# Robotic lawn mower for small gardens

**Who it is for**
- Owners of one small lawn, up to 300 m², who want it kept short without mowing it themselves.

**What it must do**
- Mow alone inside a buried boundary wire, and turn back at obstacles.
- Cut at least 140 mm wide, at heights from 20 to 50 mm, set by hand without tools.
- Drive at 0.25 m/s or more, and climb 25 % slopes.
- Run for 1 hour on a charge, at a mean draw of 36 W, and be charged again within 5 hours.

**Size and mass**
- At most 550 mm long, 370 mm wide and 250 mm high, to pass between beds and under shrubs.
- At most 7 kg, so that anyone can carry it.

**What it must work with**
- Our 20 V, 2.0 Ah slide-on tool battery: five cells, 115 × 76 × 44 mm.
- Our charging station: the mower drives forward past a post on its right, which has two sprung contacts 76 mm apart, 160 mm above the ground. It gives 21 V and 0.5 A.

**Safety and surroundings**
- IEC 60335-2-107. The blades must stand still within 2 seconds of a press on the stop control or of the mower being lifted.
- It lives outdoors from spring to autumn, in sun, rain and wet clippings. Electronics must stay dry.
- Owners change blades and battery themselves with hand tools.

**Volume and making**
- 60,000 a year.
- We mould plastics and assemble garden tools. Our tool shop builds moulds with two side slides at most. Final assembly is by hand with power screwdrivers; we have no plastic welding.

The designer's answer:

**Slope, battery and wheels**

I work at the full 7 kg. On a 25 % slope the weight pulls back with 68.7 N × 0.243 = 16.7 N. Grass drag, taken as a tenth of the load on the ground, adds 6.7 N. That makes about 23 N of push.

The battery holds 18 V × 2.0 Ah = 36 Wh, exactly one hour at 36 W. There is no reserve, so nothing may waste power.

Four driven wheels would grip best. But a 37 mm gearmotor with its shaft weighs 0.50 kg, and two more would lift my estimate from 6.2 to 7.2 kg. I take two driven wheels at the rear and one caster under the nose. Steering is then only a difference in wheel speed.

The gearmotors turn at 30 rpm, so 0.25 m/s needs a wheel radius of at least 80 mm. I choose 93 mm, which gives 0.29 m/s. Each wheel then needs 23.4 N × 0.093 m / 2 = 1.1 N m. The gearmotor is rated at 2 N m and peaks at 4.

Each gearmotor is 98 mm long. The two lie end to end between ports 212 mm apart, with 16 mm between them, and their plugs go in from above. A ball bearing in each port's flange takes the wheel's load close to the wheel, so the gearbox isn't left to carry it alone.

The 10 mm shaft has one flat. If it drove the plastic wheel directly, 4 N m over 12 mm of that flat would press with about 110 MPa and crush it. A sintered steel hub with a 17 mm hexagon, 15 mm long, brings that down to 5.5 MPa. The wheel can then be moulded in glass-filled polypropylene.

**The cutter between axle and caster**

The motors fill the axle line, so the cutter stands 140 mm ahead of it. Its blades sweep 160 mm. A 200 mm disc would still fit the length, but it cuts a quarter more grass at once, and the battery has nothing to spare.

A fixed bar would bring the whole disc's energy into every stone. I use three standard 35 × 18 mm blades that swing on shoulder screws. At 3,000 rpm about 15 N holds each one out (2.5 g at 62 mm radius), and a stone folds it back. A 40 W motor drives the disc directly, with no belt to lose power.

A shield travels with the disc. Its rim reaches 5 mm below the blades. It is closed at the sides, and a comb with 8 mm slots ahead and behind lets grass in. The caster wheel swings past this rim with about 3 mm to spare, which sets the wheelbase.

**Raising a running motor**

To change the height I could lift the whole housing on its wheels, or only the cutter. The housing weighs several kilos; the cutter weighs 9 N. So the motor stands in a cup that slides in a fixed guide. Two pins on the cup ride on helical ramps inside a sleeve, and 120° of turn gives 30 mm.

A dial directly over the cutter would need no gears. But its drive would close the sleeve's open top, where the motor's cable comes out and moves with the cup. I put the dial 128 mm further back and join it to the sleeve by two gears of 64 teeth, module 2.

The price is timing. At the 50 mm stop a double tooth meets a double gap, and if the gears are out of step the cover won't shut. An assembler can't miss that.

A sprung ball in the cover drops into holes of the dial's gear and holds four heights. At 7 N and 42 mm radius it resists with about 0.28 N m, against 0.13 N m from the cutter's weight on the ramps.

The cup is glass-filled PBT, which hardly swells in the wet. It has 0.44 mm of play over 38 mm of guide, so the blade tips can tilt by 0.9 mm. On a lawn I accept that.

**One dry room, and a shell that may get wet**

Sealing the visible body would mean sealing round wheel arches, trim and charging contacts. I put the boards and motors in a separate chassis tub with its own cover instead, and screw the body over them.

With no welding available, the joint is a 3.5 mm sponge cord squeezed to 2.5 mm. At 0.3 N per mm over some 1,130 mm it needs about 340 N, or 31 N from each of eleven screws. A rubber bellows closes the moving gap round the motor cup, O-rings seal the dial's shaft and the motors, and a membrane vent lets the air breathe.

The battery lies on its side in a well that opens downward, outside the dry room, under a gasketed lid with two screws. Its leads pass a grommet, but don't fill its 5 mm bore; a sealing one, such as the charging leads have, must replace it.

The cover's hump comes up through the body and is itself the control deck, with dial, stop button, keys and digits. No control has to cross from one housing to the other. The dial's dish and the button's well each drain through a tunnel in the hump's left flank.

**What stops it**

The stop button is 82 mm wide, so a push on one corner must not jam it. Two posts run 38 mm in pipes of the cover. Two springs give 10 N at rest and 14 N at the end of 5 mm.

Two magnets hold two Hall switches on. A press, a lost magnet, a broken wire or a loose plug lets a line fall and cuts the motors' supply.

Without supply the disc would only coast, and the coasting motor itself keeps the voltage up behind the switch. So the signal that cuts the supply also drops a relay on the main board, which parts the blade motor from its driver and shorts its terminals. The motor then brakes itself. While mowing, the relay's coil takes 0.4 W of the 36 W.

When the nose is lifted, the caster drops 10 mm under its spring and takes a magnet away from a third Hall switch. Lifting only the tail leaves it up; unless the accelerometer proves quick enough there, the rear needs a lift switch too. Two coils on a board across the nose find the boundary wire, and an accelerometer notices tilt and bumps. A floating shell would feel softer bumps, but it would need its own mounts and sensors.

**Moulds and other processes**

At 60,000 a year every housing part is injection moulded. The shell, cover, dial and stop button are ASA, for the sun; the chassis is glass-filled polypropylene, for stiffness. No mould needs more than two slides. The chassis spends both on its motor ports. The wheel needs none, because windows in its web let the core form the snap lips.

Blades and charging strips are stamped, screws and pins headed, and the disc's hub is turned from aluminium. Motors, battery shoe, bearings, seals and magnets are bought.

**Cables and assembly**

Cables run in moulded forks along the tub's walls, clear of the gears. The blade motor's cable has a loop for the 30 mm of travel, and those to the deck, the charging strips and the battery have slack for opening the housing and changing the pack.

The chassis is filled first: drives, caster, boards, cord, then the cutter's motor from above and its shield from below. The deck is built up separately and plugged in, and the housing is closed. Shell, wheels, skirt, disc and battery follow. Blades come off from below with a 3 mm hexagon key.

**Against the brief**

- Size: met, at about 490 × 331 × 225 mm of 550 × 370 × 250, over the charging strips and the stop button.
- Mass: 6.2 kg estimated; to be weighed.
- Cut: met, 160 mm wide (140 asked) and 20 to 50 mm high. The blades stay some 85 mm inside the mower's flank, so an edge along a wall is left uncut.
- Speed: met at 18 V, with 0.29 m/s of the 0.25 asked. A nearly flat pack gives 15 V, in proportion 0.24 m/s; the motors' curve at mowing load must show enough, or the gear ratio must change.
- Slope: torque is met, 1.1 of 2 N m. Grip is to be tested: with about 70 % of the weight on the drive wheels they need a friction of 0.5, and wet grass may not give it. If they slip, the lugs must be deeper or weight move back.
- Lawn of 300 m²: three runs a day sweep 3 × 168 m². Driving at random, that covers about four fifths of the lawn daily; to be tested.
- Run time: 1 hour on paper with nothing in hand, so an ageing battery will fall short. To be tested. A question to the buyer: is it enough if a new pack lasts the hour?
- Charging: 2.0 Ah / 0.5 A = 4 hours, if the pack gets all the current. The electronics' supply is laid out for 0.25 A; at that draw it takes 8 hours, a miss. In the station they must be held well under 0.1 A, to leave time for the slow end of the charge; to be worked out and tested.
- Blades still within 2 seconds, the rest of IEC 60335-2-107, wire and obstacle sensing, and sealing: to be tested. The stop circuit takes away the motor's supply, so I can't count on powered braking; the relay that shorts the blade motor has to do it. Whether its contacts, the brushes and the disc hub stand the jolt has to be tested too, once the motor's short-circuit current is worked out against the contacts' 10 A.
- Battery and hand-tool service: met for tools, with two cross-head screws for the lid and the 3 mm key for the blades. The 44 mm pack has 0.4 mm of room in its well; both tolerances are still to be worked out.
- Station: the strips match its contacts, 76 mm apart and 159 mm up against 160; docking on rough grass is to be tested.

design.py (build123d, millimetres) builds the pieces and their assembly, and ends with product, the parts list, where each made piece names the folder of its shop programs. Its other words: bodies: what moves as one, the first standing still; joins: how the copies of a body hold; joints: a tree, each at 0 in the pose drawn; holds_by: the pair that keeps a setting, or hand, or load; lifted: off the floor for this move; stops: copies that meet at the end of a range; couples: gears, screws, belts and cables; followers: pushed along until they touch; rolls: how it runs on the floor; springs: their two ends; cables: drawn only; order: each copy with the way it comes from, and how far; show: about six seconds of the product at work; along: threaded on before the wire is fixed; slings: cloth or cord fast to two bodies; limbs: a latch, tab or flap that bends as part of its piece; yearly: how many are made in a year; spec: the ratings, loads, sizes and flows of such a product; turn: leaves its place by turning; drives: what moves each axis; tools: tool points with their payload. Part 1 of 3:

FILE: design.py
import functools
import math
from itertools import accumulate

from build123d import *

# Robotic lawn mower. x forward, y left, z up; the origin is on the ground under the middle of the rear axle.

WALL = 3  # housings
THIN = 2.5  # small mouldings
DRAFT = 1  # degrees
PILOT, CLEAR, BOSS = 3.1, 4.3, 8.4  # for 3.9 mm thread-forming screws
SMALL_PILOT, SMALL_CLEAR, SMALL_BOSS = 2.3, 3.2, 6.4  # for 2.9 mm thread-forming screws
TINY_PILOT, TINY_CLEAR, TINY_BOSS = 1.7, 2.5, 4.6  # for 2.2 mm thread-forming screws

# Body. Each rail is half an outline, from the middle of the nose to the middle of the tail.
SEAM_Z, TAIL_Z = 102, 85
SEAM = [(371, 0), (370, 40), (365, 72), (355, 95), (338, 116), (315, 134), (290, 145), (263, 153), (222, 157),
        (165, 158), (95, 158), (25, 157), (-35, 155), (-78, 151), (-106, 138), (-113, 108), (-113, 55), (-113, 0)]
SHOULDER = [(357, 0, 145), (356, 38, 146), (352, 70, 150), (342, 91, 156), (327, 108, 164), (306, 119, 174), (283, 124, 182), (257, 128, 189), (217, 133, 198),
            (160, 137, 207), (92, 141, 214), (25, 143, 218), (-33, 144, 216), (-76, 144, 207), (-102, 133, 195), (-106, 104, 191), (-106, 54, 190), (-106, 0, 190)]
RIM = [(353, 0, 150), (352, 37, 151), (346, 67, 155), (336, 86, 162), (322, 98, 170), (302, 105, 178), (280, 108, 184), (255, 111, 190), (215, 116, 199),
       (160, 120, 208), (92, 126, 215), (25, 129, 219), (-33, 128, 218), (-71, 128, 213), (-95, 122, 204), (-100, 100, 196), (-100, 52, 194), (-100, 0, 194)]
TROUGH = [(333, 0, 152), (331, 35, 153), (326, 58, 155), (318, 74, 157), (307, 86, 159), (292, 93, 162), (273, 98, 165), (250, 102, 168), (212, 107, 175),
          (158, 112, 183), (92, 118, 191), (25, 122, 196), (-33, 122, 195), (-66, 120, 191), (-84, 112, 186), (-90, 94, 184), (-90, 50, 184), (-90, 0, 184)]
TROUGH_FLOOR = [(270, 0, 170), (269, 14, 170), (266, 26, 170), (261, 36, 170), (254, 43, 171), (245, 48, 171), (233, 51, 173), (218, 53, 175), (194, 54, 178),
                (150, 55, 185), (90, 55, 190), (25, 55, 192), (-20, 54, 191), (-44, 50, 189), (-58, 42, 188), (-66, 30, 187), (-69, 15, 187), (-70, 0, 187)]
FLANK_CROWN, TAIL_CROWN = 1.5, 3
ARCH_Y, ARCH_LEAN, ARCH_YAW, ARCH_DEPTH = 157, 1, 1.7, 22  # the flat ring round each wheel
ARCH_FLARE = [4, 4, 4, 4, 7, 12, 7, 4, 5, 10, 15, 15, 10, 5, 4, 4]  # into the flank, at each point of its outer edge
ARCH_OUTER = [(126, 60), (124, 102), (120, 130), (110, 155), (98, 178), (77, 198), (48, 210), (17, 213), (-14, 211), (-46, 202), (-64, 191), (-81, 174), (-94, 151), (-100, 120), (-102, 88), (-103, 60)]
ARCH_INNER = [(104, 55), (102, 97), (100, 122), (93, 148), (77, 172), (53, 189), (23, 197), (-8, 198), (-37, 190), (-60, 176), (-80, 151), (-92, 121), (-96, 90), (-97, 55)]
SCOOP_AT, SCOOP_YAW, SCOOP_LEAN = (183, 134, 158), 5.5, 2  # a point of the flat floor of each flank's scoop
SCOOP_REAR, SCOOP_KNEE_Z, SHELF_Z, SCOOP_FOOT, SCOOP_BLEND = 94, 135, 122, 8, 12
TRIM_SCREWS = [(-52, 92, 194), (48, 100, 196), (212, 90, 178), (300, 44, 164)]  # x, y, height of the seat
SKIRT_SCREWS = [(140, 146), (228, 143), (313, 123), (357, 44)]
BODY_SCREWS = [(-74, 105, 160), (128, 107, 160), (296, 101, 144)]  # x, y, height of the chassis's posts
SEAT = 5

# Skirt: its crease in plan, and its rear and lower edge from the side
SKIRT = [(374, 0), (373, 41), (369, 74), (360, 99), (343, 121), (319, 139), (293, 151), (265, 159), (223, 163), (165, 164), (95, 164), (25, 163), (-35, 160), (-78, 156), (-106, 143), (-116, 108), (-117, 55), (-117, 0)]
SKIRT_CREASE_Z, SKIRT_LEDGE, SKIRT_REAR_X = 91, 21, 104
SKIRT_EDGE = [(102, 104), (77, 84), (72, 75), (65, 39), (74, 34), (102, 34), (121, 50), (259, 53), (267, 47), (293, 51), (319, 56), (343, 58), (360, 58), (380, 55)]
TOOTH_W, TOOTH_PITCH, TOOTH_Z, TEETH = 10, 23.5, 53, 7

# Top trim. Rows: x, height of the crease, its half width, fall of the side facet per mm, crown.
TRIM_ROWS = [(-112, 209, 82, 0.32, 1.5), (-70, 218, 85, 0.31, 1), (-20, 223, 88, 0.3, 1), (50, 224, 88, 0.29, 1), (120, 221, 86, 0.31, 1), (180, 214, 82, 0.32, 1.5),
             (235, 204, 78, 0.33, 2), (278, 193, 73, 0.36, 3), (310, 181, 70, 0.38, 3), (345, 163, 68, 0.38, 3)]
TRIM_PLAN = [(335, 0, 250), (328, 72, 30), (286, 98, 60), (194, 111, 14), (163, 94, 14), (99, 97, 14), (68, 119, 14), (-63, 118, 25), (-96, 89, 12), (-106, 0, 500)]
TRIM_DEPTH, TRIM_EDGE = 12, 2
OPENING_TOP = [(274, 0, 198), (272, 32, 198), (260, 51, 202), (236, 65, 206), (194, 71, 213), (133, 74, 220), (66, 75, 224), (-9, 72, 223), (-46, 66, 220), (-66, 57, 218), (-79, 42, 216), (-83, 0, 216)]
OPENING_BEVEL, OPENING_DROP = 10, 11

# Deck: the hump of the sealed cover.
DECK_Z = 213
DECK_TOP = [(222, 0), (221, 24), (215, 41), (200, 49), (160, 53), (120, 55), (66, 56), (10, 56), (-31, 53), (-52, 44), (-66, 32), (-71, 0)]
DECK_WAIST = [(256, 0, 195), (255, 25, 195), (247, 45, 195), (225, 55, 195), (170, 58, 195), (122, 59, 195), (66, 60, 195), (10, 60, 195), (-32, 57, 195), (-54, 48, 195), (-69, 34, 195), (-74, 0, 195)]
DECK_FOOT = [(292, 0), (290, 26), (275, 48), (245, 60), (180, 66), (124, 67), (66, 67), (10, 67), (-34, 64), (-58, 54), (-74, 37), (-79, 0)]
DECK_FOOT_Z = 140
DECK_HOLE = [(281, 0, 300), (277, 62, 45), (190, 67, 200), (-30, 67, 60), (-79, 46, 25), (-81, 0, 200)]  # in the body, under the trim
DIAL_X, DIAL_D, DIAL_ANGLE, DIAL_TURN = 12, 60, 60, 120  # it points at 50 mm
DISH_D, DISH_DEPTH = 88, 5
STOP_PLAN = [(131, 0, 400), (129, 42, 15), (104, 40, 30), (76, 24, 7), (75, 0, 400)]
STOP_TOP, STOP_TRAVEL, STOP_X, STOP_POST_Y, STOP_FACET_X = 225, 5, 103, 22, 121
PANEL_X, PANEL_L, PANEL_W, PANEL_R = 176, 70, 80, 16
KEYS_X, KEYS_L, KEYS_W, KEY_PITCH = 156, 16, 62, 15
WINDOW_X, WINDOW_L, WINDOW_W = 186, 27, 56

# Chassis: the sealed tub and its cover
FLOOR_Z, NOSE_FLOOR_Z, FLOOR_STEP_X, RIM_Z = 66, 84, 228, 128
TUB = [(320, 91, 45), (-90, 91, 25)]  # outside, at the rim
PLATEAU = [(338, 118, 70), (112, 118, 10), (100, 112, 10), (-106, 112, 18)]  # the flange round the rim
COVER_LUGS = [(-101, 0, 180), *((x, s * y, s * a) for x, y, a in [(-50, 102, 90), (52, 102, 90), (155, 102, 90), (250, 102, 90), (325, 70, 26)] for s in (1, -1))]  # x, y, heading outward
COVER_SCREWS = [(x, y) for x, y, heading in COVER_LUGS]
COVER_FINS = [(TUB[0][0], 0, 0, 147), (TUB[1][0], 0, 180, 175), *((x, s * TUB[0][1], s * 90, top) for x, top in [(0, 175), (230, 161)] for s in (1, -1))]  # x, y, heading, top
CORD, GROOVE_W, GROOVE_H = 3.5, 4, 2.5  # sponge cord, squeezed by 29%: 0.3 N a mm
COVER_Z = RIM_Z + GROOVE_H
COVER_ROOF = [(-100, 177), (172, 177), (228, 163), (330, 146)]

# Drive wheels and gearmotors
AXLE_Z = WHEEL_R = 93
TREAD_R, LUGS, WHEEL_IN, WHEEL_OUT = 87, 22, 115, 150
FACE_R, FACE_RIBS, FACE_ANGLE, LUG_ANGLE = 74, 8, 20, 12
PORT_Y, PORT_BORE, PORT_SCREW = 106, 41, (27, 15)
GEARBOX_D, GEARBOX_L, GEARBOX_PCD, WHEEL_MOTOR_D, WHEEL_MOTOR_L, ENCODER_L = 37, 38, 31, 36, 50, 10
SHAFT_D, SHAFT_FLAT, FLANGE_T = 10, 4, 4
HUB_IN, HUB_OUT = 122, 140
DRIVE_AF, DRIVE_KEY_L, DRIVE_NOSE_D, DRIVE_NIP = 17, 12, 12.4, 0.15  # the steel hub between shaft and wheel

# Cutting unit, at 50 mm
CUT_D, CUT_Z, CUT_TRAVEL = 160, 50, 30
MODULE, GEAR_TEETH, GEAR_Z, GEAR_W = 2, 64, 160, 8
CUT_X = DIAL_X + MODULE * GEAR_TEETH
BLADE_L, BLADE_W, BLADE_T, BLADE_HOLE, BLADE_PIVOT_R = 35, 18, 0.6, 6.2, CUT_D / 2 - 25
MOTOR_D, MOTOR_L, MOTOR_Z, MOTOR_PCD, MOTOR_JOURNAL, MOTOR_SHAFT = 52, 66, 79, 38, 10, 8
CUP_D, CUP_TOP, CUP_PIN_D, CUP_PIN_Z, CUP_PIN_R = 68, 162, 6, 155, 44
SHIELD_Z, SHIELD_R, DISC_R, DISC_Z, HUB_Z = 62.8, 87, 62, 51, 59
COLLAR_R, COLLAR_Z, GUIDE_SCREW_R, SLEEVE_Z = 49, 92, 60, 116
BEAD_D, BEAD_GAP = 2.5, 1.8  # the bellows' beads, squeezed by 28% between shield and cup and between collar and guide
CUP_Z, COLLAR_TOP = SHIELD_Z + BEAD_GAP, COLLAR_Z - BEAD_GAP
SHIELD_SCREW_R, HUB_SCREW_R = 28.5, 11
SPIGOT_D, SPIGOT_L, SCREW_NECK_D, SCREW_NECK_L = 5.4, THIN - 0.1, 3.1, 0.8  # each blade screw's spigot seats on its nut, and nips the disc's web
DETENT_R, GEAR_LEAD = 42, 1.5
GUARD_Z, COMB_GAP, COMB_PITCH, COMB_SLOTS = CUT_Z - 5, 8, 8, 15  # the shield's rim reaches under the blades; its slots stand so many degrees apart

# Caster
CASTER_X, CASTER_TRAIL, CASTER_R, CASTER_W, CASTER_DROP = 290, 24, 35, 30, 10
BUSH_BORE, BUSH_D, BUSH_FLANGE, BUSH_HIGH, CASTER_BOSS_D, AXLE_D, FORK_Y = 8, 10, 2, 108, 16, 6, 19.5
STEM_D = BUSH_BORE - 0.2  # it still drops freely when the housing has closed the bushes by 0.1

# Battery well and boards
WELL_X, WELL_L, WELL_W, WELL_TOP, LID_SCREW_Y, LID_GAP = -49, 44.4, 134, 148, 79, 1.25
PACK_L, PACK_W, PACK_H = 115, 76, 44
MAIN_AT, MAIN_L, MAIN_W = (50, 0, 120), 72, 160
MAIN_SCREWS = [(x, y) for x in (-19, 24) for y in (-70, 0, 70)]
SENSOR_AT, SENSOR_L, SENSOR_W, SENSOR_SCREWS = (CASTER_X, 0, 129), 26, 124, [(0, -40), (0, 40)]
DISPLAY_Z = 200
DISPLAY_SCREWS = [(140, 0), *((x, y) for x in (143, 171, 204) for y in (-36, 36))]
KEY_SCREWS = [(169.75, y) for y in (-KEY_PITCH, KEY_PITCH)]  # between keys and window
BOARD_T, MAT_T, MAT_SQUEEZED = 1.6, 2, 1.6  # the keymat's flange seals between deck and board
RAIN_X, RAIN_PITCH, RAIN_Z = 68, 9, DECK_Z - 1  # in a shallow cup of the deck, behind the stop button
RAIN_AT = [(RAIN_X, y) for y in (-RAIN_PITCH / 2, RAIN_PITCH / 2)]
RAIN_GLAND_D, RAIN_GLAND_Z = 4.5, RAIN_Z - 1.4  # O-ring 3 x 1 under each head, squeezed by 25%
GROMMET_D, BATTERY_HOLE, LEAD_D, LEAD_PITCH = 16, (-40, 57.3), 2, 3  # the leads' plugs pass the bare holes
VENT_D, VENT_AT = 8, (252, 62)
SOCKETS = {"battery": (-24, 52), "left wheel": (-26, 22), "right wheel": (-26, -22), "blade": (29, 45), "display": (28, -44), "sensor": (3, 73), "charge": (3, -73)}  # on the main board
RELAY_AT, RELAY_L, RELAY_W, RELAY_H = (MAIN_AT[0] + 4, 30, MAIN_AT[2] + BOARD_T), 19, 15.5, 15.5  # it brakes the blade motor
DISPLAY_SOCKET, RAIN_SOCKET, SENSOR_SOCKET = (142, -20), (142, 24), (-6, 20)

# Forks that grip the cables and keep them off the height gears
CABLE_D = 3.8
BRIDGE_ANGLE, BRIDGE_Z, MAST_R = 28, 179, 77  # the blade motor's cable crosses the sleeve from a horn of the guide to a mast of the chassis
WALL_FORKS_X, WALL_FORKS_Y, WALL_FORK_Z = (190, 130), (72, 80), 121
DECK_FORKS_X, DECK_FORK_Y, DECK_FORK_Z = (175, 208), -49, 183
RAIN_FORK = (86, 46, 188)

# Charging contacts on the right flank
HOLDER_L, HOLDER_H, HOLDER_DEPTH, HOLDER_WALL, HOLDER_SCREW_X = 124, 25, 14, 2.2, 17
CONTACTS, CONTACT_W, CONTACT_T, CONTACT_REACH = [(-38, 20), (38, 27)], 28, 0.8, 9  # along the holder, and how far each carrier stands out
TAB_W, TAB_L, TAB_END, TAB_HOLE = 4.8, 6.5, WALL + 8, 1.4  # flat tab 4.8 x 0.8 to DIN 46244, which stands free inside the flank


def slope(depth, angle=DRAFT):
    return abs(depth) * math.tan(math.radians(angle))


def polar(r, angle, x=0, y=0):
    return x + r * math.cos(math.radians(angle)), y + r * math.sin(math.radians(angle))


def both(points):
    """Each point and its twin on the other side."""
    return [(p[0], s * p[1], *p[2:]) for p in points for s in (1, -1)]


def whole(half):
    """A closed outline from its left half."""
    return [*half, *((x, -y, r) for x, y, r in reversed(half) if y)]


def rectangle(length, width, r, x=0, y=0):
    return [(x + a * length / 2, y + b * width / 2, r) for a, b in ((1, 1), (-1, 1), (-1, -1), (1, -1))]


def outline(corners, grow=0.0, z=0.0):
    """A polygon through corners (x, y, radius), counter-clockwise, with rounded corners, grown outward."""
    points, arcs = [Vector(c[0], c[1], z) for c in corners], []
    for k, p in enumerate(points):
        a, b = (p - points[k - 1]).normalized(), (points[(k + 1) % len(points)] - p).normalized()
        turn, out = math.atan2(a.cross(b).Z, a.dot(b)), Vector(a.Y + b.Y, -a.X - b.X)
        p += out * (grow / (1 + a.dot(b)))
        r = max(corners[k][2] + math.copysign(1, turn) * grow, 0.3) if corners[k][2] else 0
        reach = r * math.tan(abs(turn) / 2)
        arcs.append((p - a * reach, p - out.normalized() * math.copysign(r / math.cos(turn / 2) - r, turn), p + b * reach))
    edges = []
    for arc, following in zip(arcs, arcs[1:] + arcs[:1]):
        if (arc[0] - arc[2]).length > 1e-6:
            edges.append(Edge.make_three_point_arc(*arc))
        edges.append(Edge.make_line(arc[2], following[0]))
    return Wire(edges)


def stack(corners, *levels):
    """A drafted solid: the outline at each (height, growth)."""
    return Solid.make_loft([outline(corners, grow, z) for z, grow in levels], ruled=True)


def turned(*profile):
    """A solid of revolution about z, from (radius, height) points."""
    return Solid.revolve(Face(Wire.make_polygon([(r, 0, z) for r, z in profile])), 360, Axis.Z)


def pegs(places, d, root, tip, angle=0.6):
    """Bosses, or the pins that form holes: d across at the tip, and drafted wider toward the root."""
    peg = turned((0, root), (d / 2 + slope(tip - root, angle), root), (d / 2, tip), (0, tip))
    return [Pos(p[0], p[1]) * peg for p in places]


def rib(a, b, root, tip, thick=1.6, angle=0.6):
    """A drafted rib from a to b."""
    length, turn = math.dist(a[:2], b[:2]), math.degrees(math.atan2(b[1] - a[1], b[0] - a[0]))
    place = Pos((a[0] + b[0]) / 2, (a[1] + b[1]) / 2) * Rot(0, 0, turn)
    return place * stack(rectangle(length, thick, 0), (root, slope(tip - root, angle)), (tip, 0))


def fence(corners, root, tip, grow, thick):
    """A drafted rib round an outline, with its middle grown outward."""
    half, draft, beyond = thick / 2, slope(tip - root), math.copysign(1, tip - root)
    inside = stack(corners, (root - beyond, grow - half - draft), (tip + beyond, grow - half))
    return stack(corners, (root, grow + half + draft), (tip, grow + half)).cut(inside)


def across(profile, y0, y1):
    """A side profile of (x, z) points, drawn through from y0 to y1."""
    return Solid.extrude(Face(Wire.make_polygon([(x, y0, z) for x, z in profile])), (0, y1 - y0, 0))


def brick(x0, x1, y0, y1, z0, z1):
    return Solid.make_box(x1 - x0, y1 - y0, z1 - z0, Plane((x0, y0, z0)))


def fork_slot(at, heading, way=1, d=CABLE_D):
    """A slot that grips a cable which runs through at along heading, with a flared mouth 5 mm above it, or below."""
    levels = [(-way * d / 2, 0), (way * 3.5, 0.06), (way * 5.2, 0.8)]
    return Pos(at) * Rot(0, 0, heading) * stack(rectangle(8, d - 0.2, 0), *levels)


def pair(solid):
    return [solid, solid.mirror(Plane.XZ)]


def run(rail, k):
    """The direction of a half outline at its k-th point."""
    if k in (0, len(rail) - 1):
        return Vector(0, 1 if k == 0 else -1, 0)
    a, b = rail[k] - rail[k - 1], rail[k + 1] - rail[k]
    return (a * (b.length / a.length) + b * (a.length / b.length)).normalized()


def grown(half, grow, z):
    """A flat half outline, grown outward, at height z."""
    rail = [Vector(p[0], p[1], z) for p in half]
    return [p + run(rail, k).cross(Vector(0, 0, 1)) * grow for k, p in enumerate(rail)]


def skin(rails, blends, inset=0.0):
    """A symmetric solid through rails, flat at the first and last, with a blend of the given reach at each rail between; inset moves its faces inward."""
    rails = [[Vector(p) for p in rail] for rail in rails]
    count = len(rails[0])
    steps = [0, *accumulate(sum((rail[k + 1] - rail[k]).length for rail in rails) / len(rails) for k in range(count - 1))]
    if inset:
        moved = []
        for i, rail in enumerate(rails):
            moved.append([])
            for k, p in enumerate(rail):
                m = run(rail, k).cross(p - rails[i - 1][k]).normalized() if i else Vector(0, 0, 1)
                n = run(rail, k).cross(rails[i + 1][k] - p).normalized() if i < len(rails) - 1 else Vector(0, 0, 1)
                moved[-1].append(p - (m + n) * (inset / (1 + m.dot(n))))
        rails = moved

    def curve(points):
        ends = [Vector(0, points[1].Y / steps[1], 0), Vector(0, -points[-2].Y / (steps[-1] - steps[-2]), 0)]
        return Wire([Edge.make_spline(points, ends, parameters=steps, scale=False)])

    def toward(rail, other, reach):
        return [p + (q - p) * min(reach / (q - p).length, 0.45) for p, q in zip(rail, other)]

    faces, last = [], rails[0]
    for i, reach in enumerate(blends, 1):
        before, after = (toward(rails[i], rails[i + way], reach) for way in (-1, 1))
        faces += Shell.make_loft([curve(last), curve(before)], ruled=True).faces()
        if reach:
            faces += Shell.make_loft([curve(before), curve([(a + p * 2 + b) / 4 for a, p, b in zip(before, rails[i], after)]), curve(after)]).faces()
        last = after
    faces += Shell.make_loft([curve(last), curve(rails[-1])], ruled=True).faces()
    faces += [face.mirror(Plane.XZ) for face in faces]
    faces += [Face(Wire([*(edge := curve(rail)).edges(), *edge.mirror(Plane.XZ).edges()])) for rail in (rails[0], rails[-1])]
    return Solid(Shell(faces)).fix()


# ---------------------------------------------------------------- outer shapes

ARCH_PLANE = Plane(Location((0, ARCH_Y, SEAM_Z)) * Rot(0, 0, ARCH_YAW) * Rot(90 + ARCH_LEAN, 0, 0))
SCOOP_OUT = Vector(math.sin(math.radians(SCOOP_YAW)), math.cos(math.radians(SCOOP_YAW)), math.tan(math.radians(SCOOP_LEAN))).normalized()
SCOOP_PLANE = Plane(SCOOP_AT, (-SCOOP_OUT.Y, SCOOP_OUT.X, 0), SCOOP_OUT)  # on the left flank: x back, y up, z out
HOLDER_PLANE = Plane((SCOOP_AT[0], -SCOOP_AT[1], SCOOP_AT[2]), (SCOOP_OUT.Y, SCOOP_OUT.X, 0), (SCOOP_OUT.X, -SCOOP_OUT.Y, SCOOP_OUT.Z))  # on the right: x forward, y up, z out


def arch_line(points, grow, depth, flare=None):
    """An arch through (x, z) points, grown outward, lying depth inside the arch's face."""
    flat = [Vector(x, z - SEAM_Z, depth) for x, z in points]
    ways = [(flat[min(k + 1, len(flat) - 1)] - flat[max(k - 1, 0)]).normalized() for k in range(len(flat))]
    moved = [p + Vector(w.Y, -w.X) * (grow + more) for p, w, more in zip(flat, ways, flare or [0] * len(flat))]
    steps = [0, *accumulate((b - a).length for a, b in zip(flat, flat[1:]))]
    return ARCH_PLANE * Wire([Edge.make_spline(moved, parameters=steps), Edge.make_line(moved[-1], moved[0])])


def arch_openings(grow=0.0):
    return pair(Solid.make_loft([arch_line(ARCH_INNER, grow, depth) for depth in (6, -80)], ruled=True))


def under_body(lift=0.0):
    return across([(-200, 0), (-200, TAIL_Z + lift), (-5, TAIL_Z + lift), (5, SEAM_Z + lift), (450, SEAM_Z + lift), (450, 0)], -250, 250)


@functools.cache
def body_form(inset=0.0):
    """The body as a solid, or what lies inset under its surface."""
    seam, shoulder = grown(SEAM, 0, SEAM_Z), [Vector(p) for p in SHOULDER]
    waist = [(a + b) / 2 + run(seam, k).cross(Vector(0, 0, 1)) * (TAIL_CROWN if a.X < -100 else FLANK_CROWN) for k, (a, b) in enumerate(zip(seam, shoulder))]
    foot = [a + (a - b) * ((SEAM_Z - 76 + 2 * inset) / (b.Z - a.Z)) for a, b in zip(seam, waist)]
    middle = [(100 + (x - 100) * 0.85, y * 0.5, 178) for x, y, z in TROUGH_FLOOR]
    blends = [50, 4 - inset / 2, 2.5 - inset / 2, 3, 0]
    hull = skin([foot, waist, shoulder, RIM, TROUGH, TROUGH_FLOOR, middle], blends, inset)
    knee, shelf = SCOOP_KNEE_Z - SCOOP_AT[2] - 0.3 * inset, SHELF_Z - SCOOP_AT[2] - inset
    section = [(80, -inset), (knee, -inset), (shelf, SCOOP_FOOT - 0.6 * inset), (shelf - 5, 60), (80, 60)]
    rear = SCOOP_AT[0] - SCOOP_REAR + inset
    scoop = SCOOP_PLANE * Solid.make_loft([Wire.make_polygon([(rear - 6 + 0.55 * w + 0.1 * (v - 45), v, w) for v, w in section]), Wire.make_polygon([(-220, v, w) for v, w in section])], ruled=True)
    scoop = scoop.fillet(SCOOP_BLEND + inset, [e for e in scoop.faces().sort_by(Axis.X)[0].edges() if SCOOP_PLANE.to_local_coords(e @ 0.5).Z < SCOOP_FOOT])
    edge = [(-1 - inset * 0.6, inset), (0.8 - inset * 1.1, inset + 1.6), (-inset * 1.2, ARCH_DEPTH + inset / 3, ARCH_FLARE)]
    fender = Solid.make_loft([arch_line(ARCH_OUTER, *rail) for rail in edge], ruled=True)
    return hull.cut(*pair(scoop)).fuse(*pair(fender))


@functools.cache
def trim_roof(drop=0.0):
    """All that lies under the trim's crowned top and its two side facets, lowered by drop."""
    sections = []
    for x, z, y, fall, crown in TRIM_ROWS:
        z -= drop * (1.1 if x > 290 else 1.02)
        top = Edge.make_three_point_arc((x, -y + 2, z + crown * 4 / y), (x, 0, z + crown), (x, y - 2, z + crown * 4 / y))
        blend = Edge.make_bezier((x, y - 2, z + crown * 4 / y), (x, y, z), (x, y + 2, z - 2 * fall))
        side = [blend, Edge.make_line((x, y + 2, z - 2 * fall), (x, 135, z - (135 - y) * fall)), Edge.make_line((x, 135, z - (135 - y) * fall), (x, 135, 110))]
        sections.append(Wire([top, *side, Edge.make_line((x, 135, 110), (x, -135, 110)), *(e.mirror(Plane.XZ) for e in side)]))
    return Solid.make_loft(sections)


@functools.cache
def trim_form(inset=0.0):
    plan = stack(whole(TRIM_PLAN), (130, slope(75, 1.5) - inset), (230, -slope(25, 1.5) - inset))
    top = [Vector(p) for p in OPENING_TOP]
    inward = [Vector(0, 0, 1).cross(Vector(run(top, k).X, run(top, k).Y).normalized()) for k in range(len(top))]
    lip = [p + way * (OPENING_BEVEL - inset) - Vector(0, 0, OPENING_DROP + inset * 0.45) for p, way in zip(top, inward)]
    flare = [p - way * (OPENING_BEVEL + inset * 1.4) + Vector(0, 0, OPENING_DROP) for p, way in zip(top, inward)]
    opening = skin([[(p.X + way.X * 2, p.Y + way.Y * 2, 120) for p, way in zip(lip, inward)], lip, flare, [(p.X, p.Y, 250) for p in flare]], [0, 0])
    cap = (trim_roof(inset) & plan).solid()
    if not inset:
        walls = {edge for face in cap.faces() if abs(face.normal_at().Z) < 0.1 for edge in face.edges()}
        cap = cap.fillet(TRIM_EDGE, [edge for face in cap.faces() if face.normal_at().Z > 0.3 for edge in face.edges() if edge in walls])
    return cap.cut(opening)


@functools.cache
def cover_form(inset=0.0):
    hump = skin([grown(DECK_FOOT, 0, DECK_FOOT_Z - 2 * inset), DECK_WAIST, grown(DECK_TOP, 0, DECK_Z), [(75 + (x - 75) * 0.9, y * 0.8, DECK_Z) for x, y in DECK_TOP]], [30, 2.5 - inset / 2], inset)
    dome = stack(whole(TUB), (COVER_Z - 3 * inset, -inset), (COVER_Z + 70, -inset - slope(70 + 3 * inset, 3)))
    roof = across([*((x, z - inset) for x, z in COVER_ROOF), (330, 100), (-100, 100)], -120, 120)
    return (dome & roof).fuse(hump)


# ---------------------------------------------------------------- housings

def trim_seats():
    return both(TRIM_SCREWS)


def holder_holes():
    """Through the right flank: two screws and the two contacts' tabs."""
    places = [(-HOLDER_SCREW_X, 3.5), (HOLDER_SCREW_X, 3.5), *((x, 9) for x, _ in CONTACTS)]
    return [Pos(HOLDER_PLANE.from_local_coords((x, 0, -WALL / 2))) * Rot(90, 0, 0) * Pos(0, 0, -3) * Solid.make_cylinder(d / 2, 8) for x, d in places]


def make_body():
    with BuildPart() as inside:  # bosses and their ties
        for x, y in both(SKIRT_SCREWS):
            wall = polar(16, math.degrees(math.atan2(y, max(x - 250, 0))), x, y)
            add([*pegs([(x, y)], BOSS - 1, 150, SEAM_Z), rib((x, y), wall, 150, SEAM_Z + 2)])
        add([peg for x, y, z in both(BODY_SCREWS) for peg in pegs([(x, y)], BOSS - 0.6, 215, z)])
    with BuildPart() as pilots:
        add([peg for x, y, z in both([*((x, y, SEAM_Z) for x, y in SKIRT_SCREWS), *BODY_SCREWS]) for peg in pegs([(x, y)], PILOT - 0.4, z - 1, z + 30)])
    with BuildPart() as body:
        add(body_form())
        add(body_form(WALL), mode=Mode.SUBTRACT)
        add([under_body(), *arch_openings(), stack(whole(DECK_HOLE), (150, 0), (210, 1))], mode=Mode.SUBTRACT)
        add(inside.part & body_form(WALL / 2))
        # flat seats for the trim's screws
        add([Pos(x, y) * turned((0, z - SEAT), (6, z - SEAT), (6.2, z - SEAT / 2), (6, z), (0, z)) for x, y, z in trim_seats()])
        add([peg for x, y, z in trim_seats() for peg in (*pegs([(x, y)], 10, z + 4, z, 3), *pegs([(x, y)], 9, z - SEAT - 4, z - SEAT, 3))], mode=Mode.SUBTRACT)
        add([Pos(x, y, z - 8) * Solid.make_cylinder(CLEAR / 2, 10) for x, y, z in trim_seats()], mode=Mode.SUBTRACT)
        add([pilots.part & body_form(WALL + 0.3), *holder_holes()], mode=Mode.SUBTRACT)
    return body.part


def badge_recess():
    return stack(rectangle(27, 80, 1.5, 301), (170, 0), (200, 0.5)).cut(trim_roof(0.4))


def make_top_trim():
    with BuildPart() as bosses:
        add([peg for x, y, z in trim_seats() for peg in pegs([(x, y)], 7.4, 230, z)])
    with BuildPart() as trim:
        add(trim_form())
        add(trim_form(THIN), mode=Mode.SUBTRACT)
        add(trim_roof(TRIM_DEPTH), mode=Mode.SUBTRACT)
        add(bosses.part & trim_roof(THIN / 2))
        add([pegs([(x, y)], PILOT - 0.3, z - 1, z + 30)[0] & trim_roof(THIN + 0.2) for x, y, z in trim_seats()], mode=Mode.SUBTRACT)
        add(badge_recess(), mode=Mode.SUBTRACT)
    return trim.part


DISH_Z = DECK_Z - DISH_DEPTH  # its floor round the dial
DIAL_SEAT_Z = DISH_Z - 3
DIAL_SHAFT_D, DIAL_GLAND_D, DIAL_GLAND_Z, DIAL_COLLAR_Z = 15.6, 19, DIAL_SEAT_Z - 0.5, DIAL_SEAT_Z + 2.5  # O-ring 15 x 2, squeezed by 15%, above the dish's floor
STOP_WALL, STOP_FOOT_Z, STOP_POST_D, STOP_POSTS = 2.2, DECK_Z - 0.5, 10, both([(STOP_X, STOP_POST_Y)])
STOP_UNDER = STOP_TOP - STOP_WALL
STOP_WELL_Z, STOP_FALL, STOP_SEAT_Z = 205.8, 1.6, 207  # the well's floor falls by so many degrees toward its drain
STOP_PIPE = (180, STOP_UNDER - STOP_TRAVEL)  # the button ends its stroke on the pipes, clear of the floor
DISH_DRAIN = [(26, 202.6, 205.2, 8), (32, 202.4, 205.4, 8.2), (46, 202, 209.8, 8.5), (72, 201.2, 210.2, 9.1)]  # y, floor, roof, width
WELL_DRAIN, WELL_DRAIN_X = [(38, 204.4, 209.6, 10), (72, 203.4, 210.2, 10.8)], 112
DETENT_AT = (DIAL_X - DETENT_R, 0)
GEAR_TOP, GEAR_GAP = GEAR_Z + GEAR_W, 0.9
DETENT_BOSS_D, DETENT_TOP, DETENT_HOLE, STOP_PEG_D = 12, 206, 4.5, 5
PLUNGER_D, PLUNGER_L, PLUNGER_RIM, DETENT_BALL, PLUNGER_Z = 8, 9, 1.1, 6.5, GEAR_TOP + 0.7
CHARGE_HOLE = Plane((150, -(TUB[0][1] - slope(25, 3)), COVER_Z + 25), (1, 0, 0), (0, -math.cos(math.radians(3)), math.sin(math.radians(3))))


def charge_hole():
    return Pos(CHARGE_HOLE.origin) * Rot(90, 0, 0) * Pos(0, 0, -WALL - 1) * Solid.make_cylinder(GROMMET_D / 2, 8)


def dish(drop=0.0):
    """The dial's dished recess, with the step that takes the dial's rim."""
    r, step = DISH_D / 2 + drop, DIAL_D / 2 + 1 + drop
    with BuildPart() as hollow:
        with BuildSketch(Plane.XZ):
            with BuildLine():
                Polyline((step + 0.1, DISH_Z - drop), (step, DIAL_SEAT_Z - drop), (0, DIAL_SEAT_Z - drop), (0, DECK_Z + 1 - drop), (r + 1.6, DECK_Z + 1 - drop))
                Bezier((r + 1.6, DECK_Z + 1 - drop), (r - 6, DISH_Z - drop), (step + 0.1, DISH_Z - drop))
            make_face()
        revolve(axis=Axis.Z)
    return Pos(DIAL_X, 0) * hollow.part


def stop_well(wall=0.0):
    floor = Pos(0, 0, STOP_WELL_Z - wall) * Rot(-STOP_FALL, 0, 0) * brick(0, 200, -100, 100, -20, 0)
    return stack(whole(STOP_PLAN), (STOP_WELL_Z - 6, 0.9 + wall), (DECK_Z + 1 - wall, 1.3 + wall)).cut(floor)


def drains(wall=0.0):
    """Two tunnels under the deck, from the dial's dish and the stop button's well out through the hump's left flank; with wall, what encloses them."""
    def tunnel(x, rows):
        sections = []
        for k, (y, floor, roof, wide) in enumerate(rows):
            y, lean = y - wall * (k == 0), 0.1 * wall
            floor, roof, half = floor - wall, DECK_Z - 1 if wall else roof, wide / 2 + wall
            sections.append(Wire.make_polygon([(x - half, y, floor), (x + half, y, floor), (x + half + lean, y - lean, roof), (x - half - lean, y - lean, roof)]))
        return Solid.make_loft(sections, ruled=True)
    return [tunnel(DIAL_X, DISH_DRAIN), tunnel(WELL_DRAIN_X, WELL_DRAIN)]


def deck_hollows():
    """What is sunk into the deck from above."""
    ticks = [Pos(*polar(DISH_D / 2 + 5, DIAL_ANGLE - k * DIAL_TURN / 3, DIAL_X)) * Rot(0, 0, DIAL_ANGLE - k * DIAL_TURN / 3) * brick(-3, 3, -0.9, 0.9, DECK_Z - 0.5, DECK_Z + 1) for k in range(4)]
    line = Face(Wire.make_polygon([(DISH_D / 2 + r, 0, z) for r, z in ((4.4, DECK_Z - 0.5), (5.6, DECK_Z - 0.5), (5.6, DECK_Z + 1), (4.4, DECK_Z + 1))]))
    ticks += [Pos(DIAL_X, 0) * Rot(0, 0, DIAL_ANGLE - k * DIAL_TURN / 3 + 6) * Solid.revolve(line, DIAL_TURN / 3 - 12, Axis.Z) for k in (1, 2, 3)]
    cup = stack(rectangle(8, RAIN_PITCH + 8, 3.9, RAIN_X), (RAIN_Z, 0), (DECK_Z + 1, 0.6))  # for the rain electrodes
    panel = stack(rectangle(PANEL_L, PANEL_W, PANEL_R, PANEL_X), (DECK_Z - 0.5, 0.4), (DECK_Z + 1, 0.5))
    return [dish(), stop_well(), cup, panel, *ticks]


def cover_lug():
    """Round a screw, with x outward: it widens into the flange, and two gussets tie it to the wall."""
    top = COVER_Z + WALL
    lug = stack([(5.5, 5.5, 4), (-10, 17, 0), (-10, -17, 0), (5.5, -5.5, 4)], (COVER_Z, 0), (top, -0.1))
    wedge = across([(-13, top - 1), (2.5, top - 1), (2.5, top + 1), (-13, top + 10)], -10, 10)
    return lug.fuse(*(rib((-14, y), (2, y), top - 1, top + 11, 1.8) & wedge for y in (-5.6, 5.6)))


def cover_fin(top):
    """It enters the tub before the height gears meet, and centres the cover; x points outward from the tub's outer face."""
    foot = COVER_Z - GEAR_W - 7
    profile = [(-10, top), (-9, foot), (-6, foot), (-WALL - 0.4, foot + 6), (-WALL - 0.25, COVER_Z + 0.5), (-WALL + 0.5, COVER_Z + 0.5), (-WALL + 0.5 - slope(top - COVER_Z, 3), top)]
    return across(profile, -3, 3) & rib((-12, 0), (0, 0), top, foot, 1.4, 0.5)


def make_cover():
    keys, window = rectangle(KEYS_L, KEYS_W, 7, KEYS_X), rectangle(WINDOW_L, WINDOW_W, 4, WINDOW_X)
    board, bearing = DISPLAY_Z + BOARD_T, GEAR_TOP + GEAR_GAP
    with BuildPart() as inside:
        add([dish(THIN), stop_well(STOP_WALL), *drains(2)])
        add(pegs([(DIAL_X, 0)], 21.6, DIAL_SEAT_Z - 1, bearing))  # the dial's bearing
        add(pegs([DETENT_AT], DETENT_BOSS_D, DECK_Z - 1, PLUNGER_Z + PLUNGER_RIM))
        add(rib((DETENT_AT[0], -16), (DETENT_AT[0], 16), DECK_Z - 1, GEAR_TOP + 12, 1.4))  # braces the boss, which is the dial's stop
        add(pegs(DISPLAY_SCREWS, SMALL_BOSS, DECK_Z - 1, board) + pegs(KEY_SCREWS, TINY_BOSS, DECK_Z - 1, board))
        add([rib((x - 4, y), (x, y), DECK_Z - 1, board + MAT_T + 0.5, 2.6) for x, y in KEY_SCREWS])
        add(pegs(STOP_POSTS, STOP_POST_D + 5, STOP_WELL_Z - 1, STOP_PIPE[0]))
        add(fence(keys, DECK_Z - 1, board + MAT_SQUEEZED, 1.7, 1.2))  # presses on the keymat's flange
        add([rib((CUT_X, s * 54), (CUT_X, s * 70), 200, bearing, 2) for s in (1, -1)])  # they hold the sleeve down
        add(stack(rectangle(9, RAIN_PITCH + 6, 3, RAIN_X + 1.5), (DECK_Z - 1, 0.1), (RAIN_Z - 6, 0)))
        for x, y, z, d in [*((x, DECK_FORK_Y, DECK_FORK_Z, CABLE_D) for x in DECK_FORKS_X), (*RAIN_FORK, 1.6)]:
            add(rib((x, y - math.copysign(5.5, y)), (x, math.copysign(66, y)), DECK_Z - 1, z - 5).cut(fork_slot((x, y, z), 0, -1, d)))
    with BuildPart() as cover:
        add(cover_form())
        # flange with its lugs
        add(stack(whole(TUB), (COVER_Z, 7), (COVER_Z + WALL, 6.9)))
        with Locations(*(Pos(x, y) * Rot(0, 0, heading) for x, y, heading in COVER_LUGS)):
            add(cover_lug())
        add(cover_form(WALL), mode=Mode.SUBTRACT)
        add(inside.part & cover_form(WALL / 4))
        add([Pos(x, y) * Rot(0, 0, heading) * cover_fin(top) for x, y, heading, top in COVER_FINS])
        add(deck_hollows() + drains(), mode=Mode.SUBTRACT)
        # stand pipes with the springs' seats, and the collar with the gland of the dial's O-ring
        add(pegs(STOP_POSTS, STOP_POST_D + 3.8, STOP_WELL_Z - 1.1, STOP_PIPE[1]) + pegs(STOP_POSTS, 19, STOP_WELL_Z - 1.1, STOP_SEAT_Z))
        add(pegs(STOP_POSTS, STOP_POST_D + 0.38, STOP_PIPE[0] - 1, STOP_PIPE[1] + 0.01), mode=Mode.SUBTRACT)
        add(pegs([(DIAL_X, 0)], DIAL_GLAND_D + 3.6, DIAL_SEAT_Z - 1, DIAL_COLLAR_Z))
        shaft, gland = DIAL_SHAFT_D / 2 + 0.15, DIAL_GLAND_D / 2
        bore = [(shaft + 1.2, bearing - 0.01), (shaft + slope(DIAL_COLLAR_Z - bearing, 0.6), bearing + 1), (shaft + 0.03, DIAL_GLAND_Z), (gland, DIAL_GLAND_Z), (gland, DIAL_COLLAR_Z - 0.9), (gland + 0.5, DIAL_COLLAR_Z + 0.01)]
        add(Pos(DIAL_X, 0) * turned((0, bore[0][1]), *bore, (0, bore[-1][1])), mode=Mode.SUBTRACT)
        add([stack(keys, (DECK_Z - 4, 0.2), (DECK_Z, 0.3)), stack(window, (DECK_Z - 4, 0.2), (DECK_Z, 0.3))], mode=Mode.SUBTRACT)
        add(stack(window, (DECK_Z - 1.5, 2.2), (DECK_Z, 2.3)), mode=Mode.SUBTRACT)  # the lens's rebate
        add([*pegs([DETENT_AT], PLUNGER_D - 1.2, GEAR_TOP, DETENT_TOP), Pos(*DETENT_AT, PLUNGER_Z) * Solid.make_cylinder(PLUNGER_D / 2 - 0.05, PLUNGER_L + 0.5)], mode=Mode.SUBTRACT)
        add(pegs(DISPLAY_SCREWS, SMALL_PILOT - 0.05, DISPLAY_Z, DECK_Z - 2.3) + pegs(KEY_SCREWS, TINY_PILOT - 0.05, DISPLAY_Z, board + 7), mode=Mode.SUBTRACT)
        add([Pos(x, y, COVER_Z - 1) * Solid.make_cylinder(CLEAR / 2, 6) for x, y in COVER_SCREWS], mode=Mode.SUBTRACT)
        add([Pos(x, y, RAIN_Z - 7) * Solid.make_cylinder(1.48, 8) for x, y in RAIN_AT], mode=Mode.SUBTRACT)
        with Locations(*((x, y, RAIN_Z) for x, y in RAIN_AT)):
            CounterSinkHole(RAIN_GLAND_D / 2, RAIN_GLAND_D / 2 + 0.25, RAIN_Z - RAIN_GLAND_Z, 60)
        add(charge_hole(), mode=Mode.SUBTRACT)
    return cover.part


@functools.cache
def skirt_form(inset=0.0):
    return skin([grown(SKIRT, 1, 20 - inset), grown(SKIRT, 0, SKIRT_CREASE_Z), grown(SEAM, 2, SEAM_Z), [(130 + (x - 130) * 0.7, y * 0.6, SEAM_Z) for x, y in SEAM]], [1.5, 1 - inset / 6], inset)


def under_skirt(lift=0.0):
    """All that lies under the skirt's lower edge; between the teeth the edge is higher."""
    edge = [(x, z + lift) for x, z in SKIRT_EDGE[3:]]
    teeth = [Pos(360, (k - (TEETH - 1) / 2) * TOOTH_PITCH) * stack(rectangle(50, TOOTH_W, 0), (TOOTH_Z + lift, 0), (65, 3)) for k in range(TEETH)]
    return across([(-150, 0), (-150, edge[0][1]), *edge, (400, edge[-1][1]), (400, 0)], -200, 200).cut(*teeth)


def behind_skirt():
    """The tabs' rear edge, with its bevel."""
    def side(y, inset):
        edge = [(x + inset * a, y, z - inset * b) for (x, z), (a, b) in zip(SKIRT_EDGE, ((0.5, 0.9), (0.9, 0.6), (1, 0.3), (1, 0)))]
        return Wire.make_polygon([(-150, y, 120), (edge[0][0], y, 120), *edge, (edge[-1][0] - 3, y, 15), (-150, y, 15)])
    return pair(Solid.make_loft([side(150, 0), side(162.8, 0), side(166, 11)], ruled=True))


def skirt_opening():
    """What is cut from the skirt's ledge: room for the chassis and the wheels."""
    ledge = [(p.X, p.Y, 25 * bool(k)) for k, p in enumerate(grown(SEAM, -SKIRT_LEDGE, 0)[:9])]
    return stack(whole([*ledge, (SKIRT_REAR_X + 16, ledge[-1][1], 0), (SKIRT_REAR_X, 154, 0), (-150, 154, 0)]), (10, 0), (110, 0))


def make_skirt():
    with BuildPart() as skirt:
        add(skirt_form())
        add(skirt_form(WALL), mode=Mode.SUBTRACT)
        add([under_skirt(), skirt_opening(), *behind_skirt()], mode=Mode.SUBTRACT)
        with Locations(*((x, y, SEAM_Z) for x, y in both(SKIRT_SCREWS))):
            Hole(CLEAR / 2, WALL + 0.5)
    return skirt.part


PORT = Location((0, PORT_Y, AXLE_Z)) * Rot(-90, 0, 0)  # the left port's face, z outward
PORT_SLIDE = PORT_SCREW[0] + 10
PORT_SCREWS = [(a * PORT_SCREW[0], b * PORT_SCREW[1]) for a in (1, -1) for b in (1, -1)]
GUIDE_SCREWS = [polar(GUIDE_SCREW_R, 45 + 90 * k) for k in range(4)]
MAST_AT, MAST_TOP = polar(MAST_R, BRIDGE_ANGLE, CUT_X), BRIDGE_Z - 12
POSTS = [*((MAIN_AT[0] + x, y, FLOOR_Z, MAIN_AT[2]) for x, y in MAIN_SCREWS), *((SENSOR_AT[0] + x, y, NOSE_FLOOR_Z, SENSOR_AT[2]) for x, y in SENSOR_SCREWS)]


@functools.cache
def tub_form(inset=0.0):
    low = FLOOR_Z + inset
    with BuildPart() as tub:
        add(stack(whole(TUB), (low, -slope(RIM_Z - low) - inset), (RIM_Z + 4 * inset, slope(4 * inset) - inset)))
        add(across([(FLOOR_STEP_X - 0.8 * inset, 50), (FLOOR_STEP_X + 7 - 0.8 * inset, NOSE_FLOOR_Z + inset), (400, NOSE_FLOOR_Z + inset), (400, 50)], -150, 150), mode=Mode.SUBTRACT)
        fillet([e for e in tub.edges() if e.bounding_box().max.Z < NOSE_FLOOR_Z + inset + 0.1], 4.5 - inset)
    return tub.part


def well_form(grow=0.0):
    """The battery's well, open underneath."""
    return stack(rectangle(WELL_L, WELL_W, 5, WELL_X), (FLOOR_Z + (1 if grow else -1), grow + slope(WELL_TOP - FLOOR_Z)), (WELL_TOP + grow, grow))


def post_hollows():
    """The tall posts are cored from underneath."""
    under_boards = [peg for x, y, floor, top in POSTS for peg in pegs([(x, y)], 7, floor - 1, top - 16, 1.5)]
    return under_boards + pegs([MAST_AT], 9, FLOOR_Z - 1, MAST_TOP - THIN, 1) + [peg for x, y, z in both(BODY_SCREWS) for peg in pegs([(x, y)], 8, RIM_Z - WALL - 1, z - WALL, 1)]

def make_chassis():
    with BuildPart() as port:
        add(pegs([(0, 0)], 48, -18, 0) + pegs(PORT_SCREWS, BOSS, -18, 0))
        add([rib((x * 0.7, y * 0.7), (x, y), -18, -1, 2) for x, y in PORT_SCREWS])
    with BuildPart() as chassis:
        add(tub_form())
        add(stack(whole(PLATEAU), (RIM_Z - WALL, -0.1), (RIM_Z, 0)))
        add(pair(Pos(0, TUB[0][1] + 0.5, RIM_Z - WALL) * Rot(DRAFT, 0, 0) * brick(-PORT_SLIDE, PORT_SLIDE, 0, 30, -1, 0)), mode=Mode.SUBTRACT)  # draft for the port's slide
        add(pair(PORT * port.part))
        add(stack(whole(TUB), (RIM_Z - 1, GROOVE_W + 1.6), (COVER_Z, GROOVE_W + 1.5)))  # rim with the seal's groove
        add(stack(whole(TUB), (RIM_Z, GROOVE_W), (COVER_Z + 1, GROOVE_W + 0.05)).cut(stack(whole(TUB), (RIM_Z - 1, 0.02), (COVER_Z + 2, -0.05))), mode=Mode.SUBTRACT)
        add(tub_form(WALL), mode=Mode.SUBTRACT)
        add(pegs(COVER_SCREWS, BOSS, RIM_Z - 1, COVER_Z) + pegs(COVER_SCREWS, BOSS - 0.4, RIM_Z - 1, COVER_Z - 16))
        add([peg for x, y, z in both(BODY_SCREWS) for peg in pegs([(x, y)], 12.4, RIM_Z - 1, z, 1)])
        add([rib((x, s * 90), (x, s * 109), RIM_Z - 1, RIM_Z - 14, 2) for x in (75, 105, 185, 220) for s in (1, -1)])  # gussets under the flange
        # battery well, collar of the cutter, caster boss, posts, motor saddles and floor ribs
        add([well_form(WALL), *pegs(both([(WELL_X, LID_SCREW_Y)]), 10, FLOOR_Z + 1, FLOOR_Z + 12)])
        add(pegs([(CUT_X, 0)], 2 * (COLLAR_R + WALL), FLOOR_Z + 1, COLLAR_TOP) + pegs([(CUT_X + x, y) for x, y in GUIDE_SCREWS], BOSS - 0.6, FLOOR_Z + 1, COLLAR_Z))
        add([rib((CUT_X + x * 0.85, y * 0.85), (CUT_X + x, y), FLOOR_Z + 1, COLLAR_TOP - 1.8) for x, y in GUIDE_SCREWS])
        add(pegs([(CASTER_X, 0)], CASTER_BOSS_D, NOSE_FLOOR_Z + 1, BUSH_HIGH))
        add([rib(polar(6, a, CASTER_X), polar(24, a, CASTER_X), NOSE_FLOOR_Z + 1, BUSH_HIGH - 8) for a in (45, 135, 225, 315)])
        add([peg for x, y, floor, top in POSTS for peg in (*pegs([(x, y)], 12, floor + 1, top - 13, 1.5), *pegs([(x, y)], SMALL_BOSS, top - 14, top))])
        saddles = [rib((-23, y), (22, y), FLOOR_Z + 1, AXLE_Z - 6, 2) for y in (-32, 32)]
        add([saddle.cut(Pos(0, 60, AXLE_Z) * Rot(90, 0, 0) * Solid.make_cylinder(WHEEL_MOTOR_D / 2 + 0.3, 120)) for saddle in saddles])
        add([rib((x, -88), (x, 88), FLOOR_Z + 1, FLOOR_Z + 11) for x in (52, CUT_X, 208)])
        # mast and forks for the cables
        add(pegs([MAST_AT], 13.4, FLOOR_Z + 1, MAST_TOP, 1))
        add(rib(polar(6, BRIDGE_ANGLE + 90, *MAST_AT), polar(6, BRIDGE_ANGLE - 90, *MAST_AT), MAST_TOP - 1, BRIDGE_Z + 5, 2).cut(fork_slot((*MAST_AT, BRIDGE_Z), BRIDGE_ANGLE)))
        for x in WALL_FORKS_X:
            add(pair(rib((x, WALL_FORKS_Y[0] - 6), (x, TUB[0][1] - 2.5), FLOOR_Z + 1, WALL_FORK_Z + 5).cut(*(fork_slot((x, y, WALL_FORK_Z), 0) for y in WALL_FORKS_Y))))
        add([well_form(), *post_hollows(), *pegs([(CUT_X, 0)], 2 * COLLAR_R, FLOOR_Z - 1, COLLAR_Z + 1)], mode=Mode.SUBTRACT)
        add(rib((WELL_X - 16, WELL_W / 2 - 15), (WELL_X - 16, WELL_W / 2 + 2), WELL_TOP + 1, PACK_Z + 20))  # keeps the pack's shoe on
        add([side for hole in (*pegs([(0, 0)], PORT_BORE - 0.4, 1, -22), *pegs(PORT_SCREWS, PILOT - 0.1, 1, -14)) for side in pair(PORT * hole)], mode=Mode.SUBTRACT)
        add(pegs(COVER_SCREWS, PILOT - 0.1, COVER_Z + 1, COVER_Z - 17) + pegs([(CUT_X + x, y) for x, y in GUIDE_SCREWS], PILOT - 0.2, COLLAR_Z + 1, FLOOR_Z + WALL), mode=Mode.SUBTRACT)
        add([peg for x, y, floor, top in POSTS for peg in pegs([(x, y)], SMALL_PILOT - 0.05, top + 1, top - 13.5)], mode=Mode.SUBTRACT)
        add([Pos(x, y, z - 4) * Solid.make_cylinder(CLEAR / 2, 5) for x, y, z in both(BODY_SCREWS)], mode=Mode.SUBTRACT)
        add([Pos(x, y, FLOOR_Z - 1) * Solid.make_cylinder(2.5, 10.5) for x, y in both([(WELL_X, LID_SCREW_Y)])], mode=Mode.SUBTRACT)  # M4 inserts
        add(Pos(CASTER_X, 0, NOSE_FLOOR_Z - 1) * Solid.make_cylinder(BUSH_D / 2 - 0.02, 30), mode=Mode.SUBTRACT)
        add([Pos(*at, z - 1) * Solid.make_cylinder(d / 2, WALL + 2) for at, z, d in ((BATTERY_HOLE, WELL_TOP, GROMMET_D), (VENT_AT, NOSE_FLOOR_Z, VENT_D))], mode=Mode.SUBTRACT)
    return chassis.part


LID_PLAN = rectangle(WELL_L + 18, 2 * LID_SCREW_Y + 13, 14, WELL_X)
LID_TOP, LID_RIB = FLOOR_Z - LID_GAP, 10
GASKET, GASKET_HOLE, GASKET_T = (WELL_L + 14, WELL_W + 14, 12), (WELL_L + 1.6, WELL_W + 1.6, 5.8), 2
PACK_Z = WELL_TOP - 0.4 - PACK_W


def make_battery_lid():
    screws, mouth = both([(WELL_X, LID_SCREW_Y)]), rectangle(WELL_L, WELL_W, 5, WELL_X)
    with BuildPart() as lid:
        add(stack(LID_PLAN, (LID_TOP - WALL, -0.1), (LID_TOP, 0)))
        under = LID_TOP - WALL  # rim and ribs keep it flat on the gasket
        add(fence(LID_PLAN, under + 0.5, under - LID_RIB, -1.4, 1.8))
        add([rib((WELL_X + x, -LID_SCREW_Y - 5), (WELL_X + x, LID_SCREW_Y + 5), under + 0.5, under - LID_RIB, 1.8) for x in (-9, 9)])
        add([rib((WELL_X - 30, y), (WELL_X + 30, y), under + 0.5, under - LID_RIB, 1.8) for y in (-68, 0, 68)])
        add(stack(mouth, (LID_TOP, 0.8), (PACK_Z - 1, 0.6)).cut(stack(mouth, (LID_TOP, -1.2), (PACK_Z, -1))))  # spigot in the well
        add([rib((WELL_X - WELL_L / 2, y), (WELL_X + WELL_L / 2, y), LID_TOP, PACK_Z) for y in (-50, -20, 10, 40)])  # the pack stands on these
        add(pegs(screws, 8, LID_TOP, FLOOR_Z))
        with Locations(*((x, y, FLOOR_Z) for x, y in screws)):
            Hole(2.25)
    return lid.part


def make_lid_gasket():  # 2 mm foam, squeezed to LID_GAP
    with BuildPart() as gasket:
        with BuildSketch():
            RectangleRounded(*GASKET)
            RectangleRounded(*GASKET_HOLE, mode=Mode.SUBTRACT)  # it sits on the lid's spigot
        extrude(amount=GASKET_T)
    return gasket.part


# ---------------------------------------------------------------- controls on the deck

STEM_FOOT_Z, DIAL_STEM_D, STEM_FLATS, GRIP_L, GRIP_W, GRIP_TOP = 192, 12, (4.2, 4.7), 57, 17, 224


def dial_stem(top, play=0.0):
    """Its two flats are unequal, so that the dial goes on one way only."""
    left, right = STEM_FLATS
    flats = stack(rectangle(20, left + right, 0, 0, (left - right) / 2), (STEM_FOOT_Z, play), (top, play + slope(top - STEM_FOOT_Z, 0.6)))
    return pegs([(0, 0)], DIAL_STEM_D + 2 * play, top, STEM_FOOT_Z)[0] & flats


def dial_grip(inset=0.0):
    """The bar on the dial; its sides flare into the dome."""
    levels = [(DISH_Z - 0.5 - inset, 0, 14), (DISH_Z + 2.6, 0.25, 6.6), (DISH_Z + 4, 0.35, 4), (DISH_Z + 6, 0.5, 1.6), (DISH_Z + 9, 0.7, 0.3), (GRIP_TOP - 0.8 - inset, 1.2, 0), (GRIP_TOP - inset, 1.9, 0)]
    sections = [outline(rectangle(GRIP_L, GRIP_W + 2 + flare, (GRIP_W + flare + 1) / 2), -shrink - inset, z) for z, shrink, flare in levels]
    return Solid.make_loft(sections[:5]).fuse(Solid.make_loft(sections[4:], ruled=True))


def make_dial():
    r = DIAL_D / 2

    def form(inset):
        with BuildPart() as solid:
            with BuildSketch(Plane.XZ):
                with BuildLine():
                    Polyline((0, DISH_Z + 3.5 - inset), (0, DIAL_SEAT_Z - inset), (r - inset, DIAL_SEAT_Z - inset), (r - 0.1 - inset, DISH_Z + 1 - inset))
                    TangentArc((0, DISH_Z + 3.5 - inset), (r - 0.1 - inset, DISH_Z + 1 - inset), tangent=(1, 0))
                make_face()
            revolve(axis=Axis.Z)
            add(dial_grip(inset))
        return solid.part

    with BuildPart() as dial:
        add(form(0))
        add(form(2), mode=Mode.SUBTRACT)
        add(stack(rectangle(GRIP_L - 8, GRIP_W - 6, GRIP_W / 2 - 3.5), (GRIP_TOP - 0.5, 0), (GRIP_TOP + 1, 0.3)), mode=Mode.SUBTRACT)
        add(stack([(22, 0, 0), (15, 3.5, 0), (15, -3.5, 0)], (GRIP_TOP - 0.6, 0.05), (GRIP_TOP, 0)))  # pointer
        # the stem with its lead-in, and crossed ribs that keep the O-ring in its gland
        add(dial_stem(GRIP_TOP - 1.5) & turned((0, STEM_FOOT_Z), (3.6, STEM_FOOT_Z), (7, STEM_FOOT_Z + 3.4), (7, GRIP_TOP), (0, GRIP_TOP)))
        add([rib((-12, 0), (12, 0), GRIP_TOP - 1.5, DIAL_COLLAR_Z + 0.3, 1.2), rib((0, -11.5), (0, 11.5), GRIP_TOP - 1.5, DIAL_COLLAR_Z + 0.3, 1.2) & form(1)])
        add(pegs([(0, 0)], PILOT - 0.3, STEM_FOOT_Z - 1, GRIP_TOP - 3), mode=Mode.SUBTRACT)
    return dial.part


def gear_outline(teeth, z, backlash=0.5, addendum=MODULE):
    """Involute spur gear, 20 degrees. Each tooth is given by the places of its two flanks, in pitches from +x."""
    pitch, step = MODULE * GEAR_TEETH / 2, 360 / GEAR_TEETH
    base, inv = pitch * math.cos(math.radians(20)), lambda a: math.tan(a) - a
    half = lambda r: math.degrees((math.pi * MODULE / 2 - backlash / 2) / (2 * pitch) + inv(math.radians(20)) - inv(math.acos(base / r)))
    radii, edges = (pitch - 1.25 * MODULE, pitch, pitch + addendum), []
    flank = lambda k, way: [(*polar(r, k * step + way * half(r)), z) for r in radii]
    for (first, last), (following, _) in zip(teeth, teeth[1:] + teeth[:1]):
        rise, fall = flank(first, -1), flank(last, 1)[::-1]
        edges += [Edge.make_three_point_arc(*rise), Edge.make_line(rise[-1], fall[0]), Edge.make_three_point_arc(*fall), Edge.make_line(fall[-1], flank(following, -1)[0])]
    return Wire(edges)


def gear_blank(teeth, back, nose):
    """From the face at height back to the one at nose, where the teeth are pointed to slide into mesh."""
    shoulder = nose + math.copysign(GEAR_LEAD, back - nose)
    return Solid.make_loft([gear_outline(teeth, back), gear_outline(teeth, shoulder), gear_outline(teeth, nose, 3.8, 0.6)], ruled=True)


# The cover goes on with dial and sleeve at their 50 mm stops. There a double tooth of the dial's gear meets a double gap of the sleeve; out of time it stands on a tooth, and the cover won't shut.
DIAL_TEETH = [(-1, 0), *((k, k) for k in range(1, GEAR_TEETH - 1))]
SLEEVE_TEETH = [(k + 0.5, k + 0.5) for k in range(GEAR_TEETH) if k != GEAR_TEETH // 2]
GEAR_RIM_R = MODULE * (GEAR_TEETH / 2 - 1.25) - 2
DETENT_STEPS = [180 + k * DIAL_TURN / 3 for k in range(4)]  # 50, 40, 30 and 20 mm


def stop_pegs():
    """They meet the cover's detent boss at each end of the dial's turn."""
    beside = 2 * math.degrees(math.asin((DETENT_BOSS_D + STOP_PEG_D + 0.25) / 4 / DETENT_R))
    return [polar(DETENT_R, DETENT_STEPS[0] - beside), polar(DETENT_R, DETENT_STEPS[-1] + beside)]


def tooth_hollow(grow=0.0):
    """It cores the double tooth."""
    return Rot(0, 0, -180 / GEAR_TEETH) * stack(rectangle(2.8, 6, 1.2, GEAR_RIM_R + 3), (GEAR_Z + THIN - grow, grow), (GEAR_TOP + 1, grow + 0.15))
